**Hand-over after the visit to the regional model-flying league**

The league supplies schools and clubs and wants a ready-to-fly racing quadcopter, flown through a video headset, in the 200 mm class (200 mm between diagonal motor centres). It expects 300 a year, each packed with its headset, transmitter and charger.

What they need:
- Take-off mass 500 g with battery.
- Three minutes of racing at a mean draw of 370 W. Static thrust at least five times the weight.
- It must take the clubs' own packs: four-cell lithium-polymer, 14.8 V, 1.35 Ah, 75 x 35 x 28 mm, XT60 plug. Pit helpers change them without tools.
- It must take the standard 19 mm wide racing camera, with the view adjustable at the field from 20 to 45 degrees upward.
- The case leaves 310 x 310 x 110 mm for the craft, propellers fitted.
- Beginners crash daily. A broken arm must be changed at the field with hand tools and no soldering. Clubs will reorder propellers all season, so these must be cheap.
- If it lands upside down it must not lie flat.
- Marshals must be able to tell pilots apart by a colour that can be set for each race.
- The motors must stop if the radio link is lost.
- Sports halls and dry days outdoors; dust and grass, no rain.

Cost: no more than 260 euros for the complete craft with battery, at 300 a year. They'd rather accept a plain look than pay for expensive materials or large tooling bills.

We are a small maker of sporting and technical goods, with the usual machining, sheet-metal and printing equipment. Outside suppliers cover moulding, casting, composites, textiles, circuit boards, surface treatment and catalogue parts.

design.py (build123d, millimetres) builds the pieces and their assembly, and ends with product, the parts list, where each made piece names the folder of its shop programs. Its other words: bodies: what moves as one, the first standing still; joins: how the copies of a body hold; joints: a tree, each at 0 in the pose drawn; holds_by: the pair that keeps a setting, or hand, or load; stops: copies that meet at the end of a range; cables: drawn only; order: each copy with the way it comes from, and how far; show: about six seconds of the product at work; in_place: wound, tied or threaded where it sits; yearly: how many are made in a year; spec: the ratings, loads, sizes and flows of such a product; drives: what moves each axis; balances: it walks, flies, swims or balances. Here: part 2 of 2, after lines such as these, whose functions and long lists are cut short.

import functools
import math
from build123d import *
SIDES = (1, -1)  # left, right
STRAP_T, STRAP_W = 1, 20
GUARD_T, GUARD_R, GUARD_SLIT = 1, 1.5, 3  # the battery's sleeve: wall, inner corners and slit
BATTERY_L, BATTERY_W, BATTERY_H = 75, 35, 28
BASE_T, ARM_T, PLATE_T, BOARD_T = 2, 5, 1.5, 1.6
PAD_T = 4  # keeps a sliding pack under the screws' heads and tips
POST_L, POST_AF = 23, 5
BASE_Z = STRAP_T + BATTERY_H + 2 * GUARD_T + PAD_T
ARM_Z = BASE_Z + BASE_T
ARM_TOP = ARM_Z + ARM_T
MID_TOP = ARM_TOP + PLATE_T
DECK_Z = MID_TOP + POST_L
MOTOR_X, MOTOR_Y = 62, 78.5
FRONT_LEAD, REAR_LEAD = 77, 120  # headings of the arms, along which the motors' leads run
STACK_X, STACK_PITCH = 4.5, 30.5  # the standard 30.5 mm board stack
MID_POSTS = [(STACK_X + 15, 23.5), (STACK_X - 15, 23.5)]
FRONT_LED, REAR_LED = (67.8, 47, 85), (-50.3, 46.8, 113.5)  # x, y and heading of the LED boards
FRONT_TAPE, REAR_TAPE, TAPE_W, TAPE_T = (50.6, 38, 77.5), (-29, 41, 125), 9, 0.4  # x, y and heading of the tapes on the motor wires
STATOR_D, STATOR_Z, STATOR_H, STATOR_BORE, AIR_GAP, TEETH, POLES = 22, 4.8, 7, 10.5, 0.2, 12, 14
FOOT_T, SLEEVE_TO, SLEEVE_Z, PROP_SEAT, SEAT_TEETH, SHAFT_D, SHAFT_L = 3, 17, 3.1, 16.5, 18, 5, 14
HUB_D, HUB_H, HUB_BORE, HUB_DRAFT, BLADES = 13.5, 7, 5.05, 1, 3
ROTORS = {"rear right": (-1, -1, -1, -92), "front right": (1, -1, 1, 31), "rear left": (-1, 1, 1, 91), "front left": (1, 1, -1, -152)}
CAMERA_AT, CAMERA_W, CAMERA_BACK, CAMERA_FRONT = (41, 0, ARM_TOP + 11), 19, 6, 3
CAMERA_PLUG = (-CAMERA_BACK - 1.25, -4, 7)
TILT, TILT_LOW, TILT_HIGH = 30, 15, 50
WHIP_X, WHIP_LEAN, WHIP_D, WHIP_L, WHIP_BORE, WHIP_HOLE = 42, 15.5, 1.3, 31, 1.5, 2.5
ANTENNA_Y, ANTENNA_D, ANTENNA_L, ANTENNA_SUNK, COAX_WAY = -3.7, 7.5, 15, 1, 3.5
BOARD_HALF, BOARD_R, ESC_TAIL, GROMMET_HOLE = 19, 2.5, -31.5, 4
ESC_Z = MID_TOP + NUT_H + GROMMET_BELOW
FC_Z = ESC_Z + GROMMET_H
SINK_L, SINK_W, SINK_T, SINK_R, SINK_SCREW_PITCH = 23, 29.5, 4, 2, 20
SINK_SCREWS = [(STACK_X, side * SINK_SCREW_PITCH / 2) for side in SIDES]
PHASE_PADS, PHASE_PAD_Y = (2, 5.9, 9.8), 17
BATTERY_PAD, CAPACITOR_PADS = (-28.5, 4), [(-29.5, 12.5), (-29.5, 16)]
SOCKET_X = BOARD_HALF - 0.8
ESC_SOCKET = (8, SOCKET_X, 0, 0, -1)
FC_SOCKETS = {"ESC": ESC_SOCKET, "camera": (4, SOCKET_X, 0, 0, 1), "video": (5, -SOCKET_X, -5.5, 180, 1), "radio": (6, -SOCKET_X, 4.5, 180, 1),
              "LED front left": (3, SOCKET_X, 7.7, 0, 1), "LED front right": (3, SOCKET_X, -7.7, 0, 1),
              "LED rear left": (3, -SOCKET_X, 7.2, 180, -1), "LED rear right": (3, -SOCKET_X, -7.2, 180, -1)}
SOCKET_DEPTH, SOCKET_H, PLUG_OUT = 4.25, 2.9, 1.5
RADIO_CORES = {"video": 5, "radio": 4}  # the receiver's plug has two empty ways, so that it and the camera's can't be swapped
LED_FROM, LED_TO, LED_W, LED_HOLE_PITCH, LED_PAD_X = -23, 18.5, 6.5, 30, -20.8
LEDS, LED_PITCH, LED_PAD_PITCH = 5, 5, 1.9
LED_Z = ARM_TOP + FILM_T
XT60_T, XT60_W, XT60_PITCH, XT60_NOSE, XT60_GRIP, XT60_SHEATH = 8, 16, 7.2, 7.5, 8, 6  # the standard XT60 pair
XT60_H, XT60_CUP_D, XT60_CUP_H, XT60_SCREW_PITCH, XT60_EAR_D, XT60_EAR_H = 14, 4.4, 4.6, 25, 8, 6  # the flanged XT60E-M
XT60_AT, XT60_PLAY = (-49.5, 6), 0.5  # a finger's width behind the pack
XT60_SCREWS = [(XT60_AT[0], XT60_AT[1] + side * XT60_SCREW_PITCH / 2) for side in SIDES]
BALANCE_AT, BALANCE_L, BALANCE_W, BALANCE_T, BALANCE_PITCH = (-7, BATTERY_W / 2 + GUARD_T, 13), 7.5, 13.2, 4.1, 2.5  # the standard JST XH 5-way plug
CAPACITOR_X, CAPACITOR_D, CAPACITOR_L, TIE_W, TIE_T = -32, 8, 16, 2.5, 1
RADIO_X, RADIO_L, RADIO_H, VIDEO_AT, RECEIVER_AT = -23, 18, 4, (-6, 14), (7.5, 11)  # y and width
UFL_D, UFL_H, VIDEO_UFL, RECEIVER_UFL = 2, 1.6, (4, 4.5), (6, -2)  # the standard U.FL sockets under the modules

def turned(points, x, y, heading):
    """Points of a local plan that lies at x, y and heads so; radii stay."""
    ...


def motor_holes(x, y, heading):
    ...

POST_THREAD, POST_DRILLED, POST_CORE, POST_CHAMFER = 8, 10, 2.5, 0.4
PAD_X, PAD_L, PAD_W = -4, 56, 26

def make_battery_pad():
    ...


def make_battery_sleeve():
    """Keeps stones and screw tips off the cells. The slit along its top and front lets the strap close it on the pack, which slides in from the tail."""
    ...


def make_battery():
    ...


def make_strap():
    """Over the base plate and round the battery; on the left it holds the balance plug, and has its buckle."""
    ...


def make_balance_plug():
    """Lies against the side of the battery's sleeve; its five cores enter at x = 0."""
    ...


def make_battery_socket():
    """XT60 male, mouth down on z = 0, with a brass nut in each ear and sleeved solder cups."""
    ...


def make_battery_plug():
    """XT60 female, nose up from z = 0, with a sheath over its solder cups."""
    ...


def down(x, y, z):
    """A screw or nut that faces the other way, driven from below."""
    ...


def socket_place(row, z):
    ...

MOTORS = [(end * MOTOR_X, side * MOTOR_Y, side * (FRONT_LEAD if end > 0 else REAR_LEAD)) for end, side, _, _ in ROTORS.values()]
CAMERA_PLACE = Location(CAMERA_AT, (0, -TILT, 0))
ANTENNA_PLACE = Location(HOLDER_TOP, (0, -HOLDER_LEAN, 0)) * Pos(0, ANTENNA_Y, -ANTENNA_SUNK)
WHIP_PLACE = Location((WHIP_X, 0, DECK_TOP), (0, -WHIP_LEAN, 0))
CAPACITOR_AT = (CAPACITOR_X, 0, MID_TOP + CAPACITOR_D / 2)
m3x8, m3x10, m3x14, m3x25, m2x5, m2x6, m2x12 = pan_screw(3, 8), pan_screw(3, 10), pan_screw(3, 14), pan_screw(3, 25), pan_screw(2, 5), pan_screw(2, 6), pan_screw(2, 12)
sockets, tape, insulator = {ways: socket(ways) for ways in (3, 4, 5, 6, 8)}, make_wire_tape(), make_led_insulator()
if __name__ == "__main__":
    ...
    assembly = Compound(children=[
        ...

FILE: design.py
        Pos(*XT60_AT, ARM_Z) * make_battery_socket(),  # Battery socket-1
        *[down(x, y, BASE_Z) * m3x8 for x, y in XT60_SCREWS],  # Socket screw, thread lock
        Pos(BALANCE_AT) * make_balance_plug(),  # Balance plug-1
        *[Location((x, side * y, ARM_Z), (0, 0, side * heading)) * tape for x, y, heading in (FRONT_TAPE, REAR_TAPE) for side in SIDES],  # Wire tape
        Pos(*XT60_AT, ARM_Z) * make_battery_plug(),  # Battery plug-1
        Pos(PAD_X, 0, BASE_Z - PAD_T) * make_battery_pad(),  # Battery pad-1
        Pos(STACK_X, 0, STRAP_T) * make_battery_sleeve(),  # Battery sleeve-1
        Pos(STACK_X, 0, STRAP_T + GUARD_T) * make_battery(),  # Battery-1
        Pos(STACK_X, 0, 0) * make_strap(),  # Battery strap-1
    ])


def copies(piece, count):
    return [f"{piece}-{k + 1}" for k in range(count)]


def thread(d, pitch, start, end, male=False):
    return {"male": male, "d": d, "pitch": pitch, "from": list(start), "to": list(end)}


def post_threads(length):
    return [thread(3, 0.5, (0, 0, 0), (0, 0, POST_THREAD)), thread(3, 0.5, (0, 0, length), (0, 0, length - POST_THREAD))]


def lead(d, finish, *stops):
    """A cable on the frame: each stop is a point and the way it runs there."""
    return {"d": d, "finish": finish, "through": [[body[0] if body else "frame", list(point), list(way)] for point, way, *body in stops]}


def ribbon(cores, finish, stops, fanned=1, twist=0):
    """Cores side by side at the plugs' pitch of 1; fanned is their pitch at the far end, and twist how far they turn about the run on the way."""
    sides, pitches = [], [1] * (len(stops) - 1) + [fanned]
    for _, (u, v, _), *_ in stops:
        across = Vector(-v, u).normalized() if u or v else sides[-1]
        sides.append(-across if sides and across.dot(sides[-1]) < 0 else across)
    sides = [across.rotate(Axis((0, 0, 0), stop[1]), twist * k / (len(stops) - 1)) for k, (across, stop) in enumerate(zip(sides, stops))]
    return [lead(RIBBON_T, finish, *[(tuple(Vector(point) + across * pitch * (k - (cores - 1) / 2)), *rest) for (point, *rest), across, pitch in zip(stops, sides, pitches)]) for k in range(cores)]


def sided(stops, side):
    return [((x, side * y, z), (u, side * v, w)) for (x, y, z), (u, v, w) in stops]


def heading_of(angle, climb=0):
    return (math.cos(math.radians(angle)), math.sin(math.radians(angle)), climb)


def plug_end(row, z, way=1, empty=0):
    """Where a harness leaves its plug (way 1) or enters it (way -1); the plug's last ways may be empty."""
    return tuple((socket_place(row, z) * Pos(PLUG_OUT, -empty / 2, SOCKET_H / 2)).position), tuple(way * v for v in heading_of(row[3]))


PHASE_D, MAIN_D, BALANCE_D, RIBBON_T, COAX_D = 1.6, 3.8, 1.3, 0.9, 1.1  # 20, 12, 24 and 28 AWG, 1.13 coaxial
PHASE_PITCH, ESC_TOP, FC_TOP = PHASE_D + 0.05, ESC_Z + BOARD_T, FC_Z + BOARD_T
ON_ARM, ON_PAD, LANE_Y = ARM_TOP + PHASE_D / 2 + 0.1, ESC_TOP + PHASE_D / 2, BOARD_HALF + 0.5
POLES_OF_PACK = dict(zip(SIDES, ("red rubber", "black rubber")))  # plus on the left, at the XT60's square end


def under(tape):
    """The two stops between which the wires run straight under a tape, toward the body."""
    return [(x, y, ON_ARM, tape[2] + 180, 0, 0) for x, y in turned([(TAPE_W / 2, 0), (-TAPE_W / 2, 0)], *tape)]


def sleeve(end, heading):
    return (*turned([(-SLEEVE_TO, 0)], end * MOTOR_X, MOTOR_Y, heading)[0], ARM_TOP + SLEEVE_Z, heading + 180, 0, 0)


# The middle wire of each left motor: x, y, z, heading, climb, and how far the three have turned from side by side to one above the other
FRONT_RUN = [sleeve(1, FRONT_LEAD), *under(FRONT_TAPE), (40, 23.5, ON_ARM + 4, 205, 0.45, 45), (MID_POSTS[0][0] + 3, LANE_Y, ON_PAD + PHASE_PITCH, 180, 0, 90)]
REAR_RUN = [sleeve(-1, REAR_LEAD), (-46, 59, ON_ARM + 1.3, 337, 0, 0), *under(REAR_TAPE), (-22.5, 26.5, ON_ARM + 5, 290, 0.7, 45), (MID_POSTS[1][0] - 2, LANE_Y, ON_PAD + PHASE_PITCH, 360, 0, 90)]


def phase_wire(run, end, k):
    """Wire k of 0, 1, 2, from the motor's sleeve, behind the post and along the speed controller's edge, down on to its pad, where an iron reaches it from the side."""
    stops, beside = [], (1 - k) * PHASE_PITCH
    for x, y, z, heading, climb, turn in run:
        across, up = (beside * f(math.radians(turn)) for f in (math.cos, math.sin))
        stops.append(((*turned([(-up * climb / 2, end * across)], x, y, heading)[0], z + up), heading_of(heading, climb)))
    pad_x = STACK_X + end * PHASE_PADS[k]
    if k < 2:
        stops.append(((pad_x + end * 7, LANE_Y, stops[-1][0][2]), (-end, 0, 0)))
    return stops + [((pad_x, PHASE_PAD_Y + 0.7, ON_PAD), (-end, -0.6, -0.4 * (2 - k)))]


def pack_lead(side):
    """Some 100 mm from the plug's sheath to the pack's left side, in a loop under the rear arm that leaves slack to pull the plug."""
    x, y, back = XT60_AT[0], XT60_AT[1] + side * XT60_PITCH / 2, ARM_Z - XT60_GRIP - XT60_SHEATH
    pack, out = STACK_X - BATTERY_L / 2 + 6 - 2 * side, 2 * side
    return [((x, y, back), DOWN), ((x - 10, y + 7, back - 12), heading_of(145)), ((x - 17.5 + out, 26.5, back - 10), heading_of(90, 0.2)),
            ((x + 3, 43 - out, back - 3), heading_of(0, 0.25)), ((pack, 27, BATTERY_H - 4.5), heading_of(270, 0.1)), ((pack, BATTERY_W / 2, BATTERY_H - 4), heading_of(270))]


def main_wire(side):
    """From the socket's cup, under the antenna holder and over the capacitor, to the speed controller's pad."""
    x, y, z = XT60_AT[0], XT60_AT[1] + side * XT60_PITCH / 2, MID_TOP + CAPACITOR_D + MAIN_D / 2 + 0.1
    return [(turned([(XT60_CUP_D / 2, 0, z)], x, y, -25)[0], heading_of(-25)), ((CAPACITOR_X - 2, side * BATTERY_PAD[1] + 0.3, z), heading_of(-6)),
            ((STACK_X + BATTERY_PAD[0], side * BATTERY_PAD[1], ESC_TOP + MAIN_D / 2), (1, 0, -0.15))]


def led_pad(place):
    return (*turned([(LED_PAD_X, 0)], *place)[0], LED_Z + BOARD_T + RIBBON_T / 2)


# Passes under the arm's slim member and up through its window, which keeps it out of the propeller
FRONT_LED_RUN = [plug_end(FC_SOCKETS["LED front left"], FC_Z), ((31, 13.5, FC_Z - 1), (0.6, 1, -1.1)), ((39, 21.5, ARM_TOP), (0.7, 0.5, -1)), ((47.5, 24, ARM_Z - RIBBON_T), (1, 0, 0)),
                 ((59, 22.5, ARM_TOP + 2), (1, 0, 0.45)), (led_pad(FRONT_LED), heading_of(60, -0.1))]
REAR_LED_RUN = [plug_end(FC_SOCKETS["LED rear left"], FC_Z), ((-26, 15.5, FC_Z - 1.3), (-0.8, 0.7, -0.2)), ((-35, 21, ARM_TOP + 6.5), (-0.8, 0.6, -0.5)), (led_pad(REAR_LED), heading_of(125, -0.3))]
# A loose turn over the flight controller leaves the camera's lead slack for the whole tilt
CAMERA_RUN = [plug_end(FC_SOCKETS["camera"], FC_Z), ((28.8, 4.8, FC_TOP + 3.2), (0, 1, 0.35)), ((23.5, 9.8, FC_TOP + 5.3), (-1, 0, 0.1)), ((17.5, 2.5, FC_TOP + 5.7), (0, -1, 0)), ((23.5, -4, FC_TOP + 5.2), (1, 0, -0.25)),
              (tuple((CAMERA_PLACE * Pos(CAMERA_PLUG)).position), (math.sin(math.radians(TILT)), 0, -math.cos(math.radians(TILT))), "camera")]
RADIO_UNDER = DECK_Z - RADIO_H


def radio_run(name, y):
    """Hangs slack, so that the deck lifts far enough to pull the plug."""
    start = plug_end(FC_SOCKETS[name], FC_Z, empty=FC_SOCKETS[name][0] - RADIO_CORES[name])
    return [start, ((RADIO_X - 1.5, (start[0][1] + y) / 2, RADIO_UNDER - 5.5), heading_of(180)), ((RADIO_X - 7, y, RADIO_UNDER), UP)]


def balance_core(k):
    x, y, z = BALANCE_AT
    end, z = STACK_X - BATTERY_L / 2, z + (k - 2) * BALANCE_PITCH
    return lead(BALANCE_D, "black rubber", ((end, y - 5, z), heading_of(180)), ((end - 4.5, y - 0.5, z), heading_of(90)), ((end, y + 4, z), heading_of(0)), ((x, y + BALANCE_T / 2, z), heading_of(0)))


def ufl(y, plug, heading):
    """Where a coaxial lead enters its plug under a module."""
    return turned([(-UFL_D / 2, 0, RADIO_UNDER - UFL_H / 2)], RADIO_X + plug[0], y + plug[1], heading)[0], heading_of(heading)


def foot(place, z):
    """Where a coaxial lead leaves its antenna."""
    return tuple((place * Pos(0, 0, z)).position), tuple(-Plane(place).z_dir)


# Both antennas, both radios and both coaxial leads belong to the deck: they are plugged on the bench, and lift off with it
VIDEO_COAX = [foot(ANTENNA_PLACE, -ANTENNA_L), ((-37, ANTENNA_Y, RADIO_UNDER - 2.2), heading_of(0)), ((-33, ANTENNA_Y + 0.5, RADIO_UNDER - 2), heading_of(25)),
              ((-28, 1, RADIO_UNDER - 1.7), heading_of(40)), ((-23.5, 2.8, RADIO_UNDER - 1.2), heading_of(0)), ufl(VIDEO_AT[0], VIDEO_UFL, 290)]
RADIO_COAX = [foot(WHIP_PLACE, 0), ((WHIP_X + 0.7, 3.4, DECK_Z - 2), heading_of(95)), ((WHIP_X - 4, 7.5, DECK_Z - 1.5), heading_of(180, 0.1)), ((STACK_X + 22, 7.5, DECK_Z - COAX_D / 2), heading_of(180)),
              ((STACK_X, 8, DECK_Z - COAX_D / 2), heading_of(180)), ((STACK_X - 13, 6, DECK_Z - 3.7), heading_of(190, -0.25)), ufl(RECEIVER_AT[0], RECEIVER_UFL, 180)]

MOTOR = "brushless outrunner motor 2207, 2450 KV, 14.8 V, 30 A, sensorless"
PLATE = {"material": "aluminium 7075-T6", "finish": "black anodised aluminium"}
PRINTED = {"material": "PA12", "finish": "#242424 plastic"}
PROPELLER = {"material": "PC", "finish": "#8c8e8e plastic"}  # translucent smoke
PROPELLERS = dict(zip(ROTORS, ("Propeller CW-1", "Propeller CCW-1", "Propeller CCW-2", "Propeller CW-2")))
UP, DOWN = [0, 0, 1], [0, 0, -1]


def put(names, way=UP, travel=40):
    return {"put": [names] if isinstance(names, str) else names, "from": way, "travel": travel}


def motor_parts(k):
    return [f"{part}-{k}" for part in ("Motor base", "Motor stator", "Motor winding", "Motor bell", "Motor rotor ring", "Motor magnets")] + [f"Motor bearing-{2 * k - 1}", f"Motor bearing-{2 * k}"]


FC_CONNECTORS_ABOVE = ["Camera connector-1", "Video connector-1", "Radio connector-1", *copies("Three-way connector", 2)]
FC_CONNECTORS_BELOW = ["Stack connector-2", "Three-way connector-3", "Three-way connector-4"]

product = {
    "name": "FPV racing quadcopter",
    "yearly": 300,
    "pieces": {
        "Base plate": {"folder": "base_plate", "material": "aluminium 6061-T6", "finish": "aluminium"},
        "Front arm": {"folder": "front_arm", **PLATE},
        "Rear arm": {"folder": "rear_arm", **PLATE},
        "Mid plate": {"folder": "mid_plate", **PLATE},
        "Top deck": {"folder": "top_deck", **PLATE},
        "Spacer": {"folder": "spacer", "material": "brass C360", "finish": "brass"},
        "Post": {"folder": "post", "material": "brass C360", "finish": "brass", "threads": post_threads(POST_L)},
        "Front post": {"folder": "front_post", "material": "brass C360", "finish": "brass", "threads": post_threads(POST_L + PLATE_T)},
        "Fin": {"folder": "fin", **PRINTED},
        "Camera mount": {"folder": "camera_mount", **PRINTED},
        "Antenna holder": {"folder": "antenna_holder", **PRINTED},
        "Battery sleeve": {"folder": "battery_sleeve", **PRINTED},
        "Propeller CW": {"folder": "propeller_cw", **PROPELLER},
        "Propeller CCW": {"folder": "propeller_ccw", **PROPELLER},
        "Battery pad": {"folder": "battery_pad", "material": "rubber EPDM", "finish": "black rubber"},
        "LED insulator": {"folder": "led_insulator", "material": "PET", "finish": "clear"},
        "Heat sink": {"folder": "heat_sink", "material": "aluminium 6061-T6", "finish": "black anodised aluminium",  # on a film of thermal paste
                      "threads": [thread(2, 0.4, (x - STACK_X, y, 0), (x - STACK_X, y, SINK_T)) for x, y in SINK_SCREWS]},
        "Thermal pad": {"folder": "thermal_pad", "material": "silicone", "finish": "#303030 rubber"},  # ceramic-filled gap filler, 6 W/m K, which insulates
        "LED board": {"folder": "led_board", "material": "FR4", "finish": "white plastic"},
        "Speed controller board": {"folder": "speed_controller", "material": "FR4", "finish": "black plastic"},
        "Flight controller board": {"folder": "flight_controller", "material": "FR4", "finish": "black plastic"},
        "Motor base": {"bought": MOTOR, "material": "aluminium 7075-T6", "finish": "#2a2a2a paint", "grams": 3.5,
                       "threads": [thread(3, 0.5, (x, y, 0), (x, y, FOOT_T)) for x, y in motor_holes(0, 0, 0)]},
        "Motor stator": {"bought": MOTOR, "material": "electrical steel M270-35A", "finish": "#3f6b4f paint", "grams": 8},
        "Motor winding": {"bought": MOTOR, "material": "copper", "finish": "copper", "grams": 6},
        "Motor bearing": {"bought": MOTOR, "material": "bearing steel 100Cr6", "finish": "steel", "grams": 0.9},
        "Motor bell": {"bought": MOTOR, "material": "aluminium 7075-T6", "finish": "aluminium", "grams": 4.7,
                       "threads": [thread(SHAFT_D, 0.8, (0, 0, PROP_SEAT + SHAFT_L), (0, 0, PROP_SEAT + HUB_H - 2), male=True)]},
        "Motor rotor ring": {"bought": MOTOR, "material": "mild steel S235", "finish": "#454545 paint", "grams": 4},
        "Motor magnets": {"bought": MOTOR, "finish": "nickel", "grams": 4},
        "Propeller locknut": {"bought": "flanged nylon-insert nut DIN 6926 M5", "material": "aluminium 7075-T6", "finish": "aluminium", "grams": 0.8, "threads": [thread(SHAFT_D, 0.8, (0, 0, 0), (0, 0, 4.8))]},
        "Camera": {"bought": "FPV micro camera 19 mm, 1200 TVL, 5 V 0.6 W", "material": "ABS", "finish": "#202020 plastic", "grams": 5,  # its threads are brass inserts
                   "threads": [thread(2, 0.4, (0, side * CAMERA_W / 2, 0), (0, side * (CAMERA_W / 2 - 4), 0)) for side in SIDES]},
        "Camera lens": {"bought": "FPV micro camera 19 mm, 1200 TVL, 5 V 0.6 W", "material": "glass", "finish": "#3a3d44 plastic", "grams": 0.05},
        "Video transmitter": {"bought": "video transmitter module 5.8 GHz 200 mW, 5 V 1.5 W, on foam tape", "finish": "black plastic", "grams": 2},
        "Receiver": {"bought": "radio receiver module 2.4 GHz, 5 V 0.4 W, on foam tape", "finish": "black plastic", "grams": 1},
        "Video antenna": {"bought": "stub antenna 5.8 GHz with U.FL lead", "material": "ABS", "finish": "black plastic", "grams": 1.5},
        "Receiver antenna": {"bought": "quarter-wave whip antenna 2.4 GHz with U.FL lead", "material": "PVC", "finish": "black plastic", "grams": 0.1},
        "Battery": {"bought": "LiPo battery 4S 14.8 V 1.35 Ah 100C", "finish": "#262626 plastic", "grams": 152},
        "Battery plug": {"bought": "XT60 female plug, 60 A", "material": "PA6", "finish": "yellow plastic", "grams": 3.5},
        "Battery socket": {"bought": "XT60E-M flanged male plug, 60 A", "material": "PA6", "finish": "black plastic", "grams": 5.5,  # its threads are brass nuts
                           "threads": [thread(3, 0.5, (0, side * XT60_SCREW_PITCH / 2, 0), (0, side * XT60_SCREW_PITCH / 2, XT60_EAR_H)) for side in SIDES]},
        "Balance plug": {"bought": "JST XH 5-way plug", "material": "PA6", "finish": "white plastic", "grams": 0.6},
        "Wire tape": {"bought": "self-adhesive cloth tape 9 mm, two turns", "material": "fabric", "finish": "#141414 fabric", "grams": 0.1},
        "Battery strap": {"bought": "hook-and-loop battery strap 20 x 200 with buckle", "material": "fabric", "finish": "#38313a fabric", "grams": 4},
        "Capacitor": {"bought": "solid polymer capacitor 470 uF 35 V, 4 A ripple, 8 x 16", "finish": "#1c2338 plastic", "grams": 1.6},
        "Cable tie": {"bought": "cable tie 2.5 x 100", "material": "PA6", "finish": "black plastic", "grams": 0.2},
        "Grommet": {"bought": "damping grommet M3 for a 4 mm hole", "material": "silicone", "finish": "#303030 rubber", "grams": 0.15},
        # Each socket and its plug are drawn as one piece; the plug pulls out
        "Stack connector": {"bought": "JST SH 8-way socket and plug", "material": "PA6", "finish": "#d8cdb8 plastic", "grams": 0.3},
        "Video connector": {"bought": "JST SH 5-way socket and plug", "material": "PA6", "finish": "#d8cdb8 plastic", "grams": 0.2},
        "Camera connector": {"bought": "JST SH 4-way socket and plug", "material": "PA6", "finish": "#d8cdb8 plastic", "grams": 0.2},
        "Radio connector": {"bought": "JST SH 6-way socket and plug", "material": "PA6", "finish": "#d8cdb8 plastic", "grams": 0.25},
        "Three-way connector": {"bought": "JST SH 3-way socket and plug", "material": "PA6", "finish": "#d8cdb8 plastic", "grams": 0.15},
        "Press nut": {"bought": "CLINCH M3"},
        "Arm screw, thread lock": {"bought": "ISO7045 M3x10"},
        "Post screw, thread lock": {"bought": "ISO7045 M3x14"},
        "Deck screw, thread lock": {"bought": "ISO7045 M3x8"},
        "Motor screw, thread lock": {"bought": "ISO7045 M3x8"},
        "Socket screw, thread lock": {"bought": "ISO7045 M3x8"},
        "Fin screw": {"bought": "ISO7045 M3x8"},
        "Fin nut": {"bought": "ISO10511 M3"},
        "Stack screw, thread lock": {"bought": "ISO7045 M3x25"},
        "Sink screw, thread lock": {"bought": "ISO7045 M2x5"},
        "Stack nut": {"bought": "ISO4032 M3", "finish": "blackened steel"},
        "Stack locknut": {"bought": "ISO10511 M3", "finish": "blackened steel"},
        "Camera screw, nylon patch": {"bought": "ISO7045 M2x6", "finish": "blackened steel"},
        "LED screw": {"bought": "ISO7045 M2x12"},
        "LED nut": {"bought": "nylon hexagon spacer M2 x 5, tapped through", "material": "PA6", "finish": "#e4e0dc plastic", "grams": 0.1, "threads": [thread(2, 0.4, (0, 0, 0), (0, 0, 5))]},
    },
    "bodies": {
        "frame": ["Base plate-1"],
        **{f"{name} rotor": [f"Motor bell-{k}", f"Motor rotor ring-{k}", f"Motor magnets-{k}", PROPELLERS[name], f"Propeller locknut-{k}"] for k, name in enumerate(ROTORS, 1)},
        "camera": ["Camera-1", "Camera lens-1", *copies("Camera screw, nylon patch", 2)],
    },
    "joins": [
        *[[name, "Base plate-1", "press"] for name in copies("Press nut", 6)],  # self-clinching
        *[["Camera mount-1", name, "press"] for name in copies("Front post", 2)],
        *[["Antenna holder-1", name, "press"] for name in ("Post-3", "Post-4")],
        ["Video antenna-1", "Antenna holder-1", "snap"], ["Receiver antenna-1", "Fin-1", "glue"],
        *[[name, "Top deck-1", "glue"] for name in ("Video transmitter-1", "Receiver-1")],  # double-sided foam tape
        *[[name, "Flight controller board-1", "solder"] for name in FC_CONNECTORS_ABOVE + FC_CONNECTORS_BELOW],
        ["Stack connector-1", "Speed controller board-1", "solder"],
        ["Cable tie-1", "Capacitor-1", "tie"], ["Cable tie-1", "Mid plate-1", "tie"],
        ["Thermal pad-1", "Heat sink-1", "glue"],  # self-adhesive on this face
        ["Battery pad-1", "Base plate-1", "glue"],  # self-adhesive
        ["Battery-1", "Battery sleeve-1", "press"],  # squeezed by the strap
        *[["Battery strap-1", name, "tie"] for name in ("Battery sleeve-1", "Base plate-1", "Balance plug-1")],  # closed by hook and loop, and opened for each change of battery
        *[[name, arm, "tie"] for name, arm in zip(copies("Wire tape", 4), copies("Front arm", 2) + copies("Rear arm", 2))],  # sticks to itself
        ["Battery plug-1", "Battery socket-1", "press"],  # held by its split pins, and pulled by hand
    ],
    "joints": [
        *[{"name": name, "type": "hinge", "on": "frame", "moves": f"{name} rotor", "at": [x, y, ARM_TOP + STATOR_Z], "axis": UP} for name, (x, y, _) in zip(ROTORS, MOTORS)],
        # Set by hand with both screws slackened; drawn tight, they squeeze the cheeks against the case
        {"name": "camera tilt", "type": "hinge", "on": "frame", "moves": "camera", "at": list(CAMERA_AT), "axis": [0, -1, 0], "range": [TILT_LOW - TILT, TILT_HIGH - TILT], "holds_by": ["Camera-1", "Camera mount-1"]},
    ],
    "stops": [{"joint": "camera tilt", "at": TILT_LOW - TILT, "between": ["Camera-1", "Camera mount-1"]}, {"joint": "camera tilt", "at": TILT_HIGH - TILT, "between": ["Camera-1", "Top deck-1"]}],
    # 2450 KV gives 3.9 mN m an ampere: 20 A lasting, 30 A at peak; 27,000 rpm under load
    "drives": [{"joint": name, "by": [f"Motor stator-{k}", f"Motor magnets-{k}"], "rated": 0.078, "peak": 0.117, "speed": 27000 * 6} for k, name in enumerate(ROTORS, 1)],
    "balances": True,
    # Rails:
    #   VBAT 14.8 V, 25 A mean and 120 A in bursts of seconds: battery, XT60 pair, two 12 AWG wires, speed controller, with the capacitor across its inlet. Pulling the XT60 is the hard stop.
    #     As on all such racers, the pack has no fuse or protection chip. The flight controller reads its volts and amperes, trims the throttle when their root mean square over ten seconds reaches 60 A, and warns by buzzer and display;
    #     the cells are charged off the craft, through the XT60 and the balance plug. The speed controller gives its heat through a thermal pad and a sink to the frame, in the rotors' wash.
    #   10 V, 0.1 A and 3.3 V, 0.1 A: regulators on the speed controller, for its gate drivers and processors.
    #   5 V, 3 A: converter on the flight controller, fed through a 2 A fuse and the 8-way harness; for LED boards (0.4 A each), camera, video transmitter and buzzer.
    #   4.5 V, 0.3 A: from the 5 V or from USB, through a diode each; for the receiver and the 3.3 V regulator, which are all that USB feeds.
    #   3.3 V, 0.2 A: regulator on the flight controller, for its processor, gyroscope and display chip.
    # Motors 1 to 4 (rear right, front right, rear left, front left): a 30 A bridge each on the speed controller, three 20 AWG wires; back-EMF stands for an encoder.
    # Throttles and pack current: 8-way harness. Camera: 4-way lead to the display chip. Video transmitter: 5-way lead. Receiver: four cores in a 6-way plug. LED boards: a 3-way lead each.
    # Each radio has its antenna on a coaxial lead. The arming switch on the pilot's transmitter, or loss of its link, cuts all four bridges in software.
    "cables": [
        *[lead(PHASE_D, "black rubber", *sided(phase_wire(FRONT_RUN if end > 0 else REAR_RUN, end, k), side)) for end, side, _, _ in ROTORS.values() for k in range(3)],
        *[lead(MAIN_D, finish, *run(side)) for run in (pack_lead, main_wire) for side, finish in POLES_OF_PACK.items()],
        *[lead(PHASE_D, finish, ((CAPACITOR_X + side * 1.75, CAPACITOR_L / 2, CAPACITOR_AT[2]), (0, 1, 0)), ((STACK_X + x, y, ESC_Z - PHASE_D / 2), (1, 0, 0.3))) for (side, finish), (x, y) in zip(POLES_OF_PACK.items(), CAPACITOR_PADS)],
        *ribbon(8, "#b9a79c rubber", [plug_end(ESC_SOCKET, ESC_Z), ((STACK_X + SOCKET_X + 5.2, 0, (ESC_Z + FC_Z - SOCKET_H) / 2), UP), plug_end(ESC_SOCKET, FC_Z, -1)]),
        *[core for run, twist in ((FRONT_LED_RUN, 0), (REAR_LED_RUN, 180)) for side in SIDES for core in ribbon(3, "black rubber", sided(run, side), LED_PAD_PITCH, side * twist)],
        *ribbon(4, "black rubber", CAMERA_RUN),
        *[core for name, (y, _) in (("video", VIDEO_AT), ("radio", RECEIVER_AT)) for core in ribbon(RADIO_CORES[name], "black rubber", radio_run(name, y))],
        *[balance_core(k) for k in range(5)],
        lead(COAX_D, "black rubber", *VIDEO_COAX), lead(COAX_D, "black rubber", *RADIO_COAX),
    ],
    "order": [
        put("Base plate-1"), put(copies("Press nut", 6), DOWN), put("Battery pad-1", DOWN),
        put("Battery socket-1"), put(copies("Socket screw, thread lock", 2), DOWN),
        put([*copies("Front arm", 2), *copies("Rear arm", 2), *copies("Spacer", 4)]), put(copies("Arm screw, thread lock", 6)),
        {"group": "mid plate", "steps": [put("Mid plate-1"), put(copies("Stack screw, thread lock", 4), DOWN), put(copies("Stack nut", 4)),
                                         put("Heat sink-1"), put(copies("Sink screw, thread lock", 2), DOWN), put("Thermal pad-1"), put("Capacitor-1"), {"put": ["Cable tie-1"], "in_place": "tied"}]},
        put("@mid plate"), put(copies("Post screw, thread lock", 8), DOWN), put([*copies("Post", 6), *copies("Front post", 2)]),
        put(copies("LED insulator", 4)), put(copies("LED board", 4)), put(copies("LED screw", 8)), put(copies("LED nut", 8), DOWN),
        *[put(motor_parts(k)) for k in range(1, 5)], put(copies("Motor screw, thread lock", 16), DOWN),
        {"group": "speed controller", "steps": [put("Speed controller board-1"), put("Stack connector-1", DOWN), put(copies("Grommet", 4), DOWN)]}, put("@speed controller"),
        {"put": copies("Wire tape", 4), "in_place": "wound"},
        {"group": "flight controller", "steps": [put("Flight controller board-1"), put(FC_CONNECTORS_ABOVE), put(FC_CONNECTORS_BELOW, DOWN), put(copies("Grommet", 8)[4:], DOWN)]}, put("@flight controller"),
        put(copies("Stack locknut", 4)),
        {"group": "camera", "steps": [put("Camera mount-1"), put(["Camera-1", "Camera lens-1"]), put("Camera screw, nylon patch-1", [0, 1, 0]), put("Camera screw, nylon patch-2", [0, -1, 0])]}, put("@camera"),
        {"group": "deck", "steps": [put("Top deck-1"), put(["Video transmitter-1", "Receiver-1"], DOWN), put("Fin-1"), put("Fin nut-1", [-1, 0, 0]), put("Fin screw-1", DOWN),
                                    put("Receiver antenna-1", list(foot(WHIP_PLACE, 0)[1])), put("Antenna holder-1", [-1, 0, 0]), put("Video antenna-1", list(Plane(ANTENNA_PLACE).z_dir))]}, put("@deck"),
        put(copies("Deck screw, thread lock", 8)),
        *[put(name) for name in PROPELLERS.values()], put(copies("Propeller locknut", 4)),
        {"group": "pack", "steps": [put("Battery sleeve-1"), put("Battery-1", [-1, 0, 0], 80)]}, put("@pack", DOWN), put("Balance plug-1", [0, 1, 0]), {"put": ["Battery strap-1"], "in_place": "wound"}, put("Battery plug-1", DOWN),
    ],
    "show": [
        {"move": {"camera tilt": TILT_LOW - TILT}, "seconds": 0.6}, {"move": {"camera tilt": TILT_HIGH - TILT}, "seconds": 0.8}, {"light": True, "seconds": 0.4},
        {"move": {name: 360 * row[2] for name, row in ROTORS.items()}, "seconds": 1.4},
        {"move": {name: 2880 * row[2] for name, row in ROTORS.items()}, "seconds": 3, "steady": True},
    ],
    "spec": {"grams": 500, "volts": 14.8, "watts": 370, "run_hours": 0.05},
}
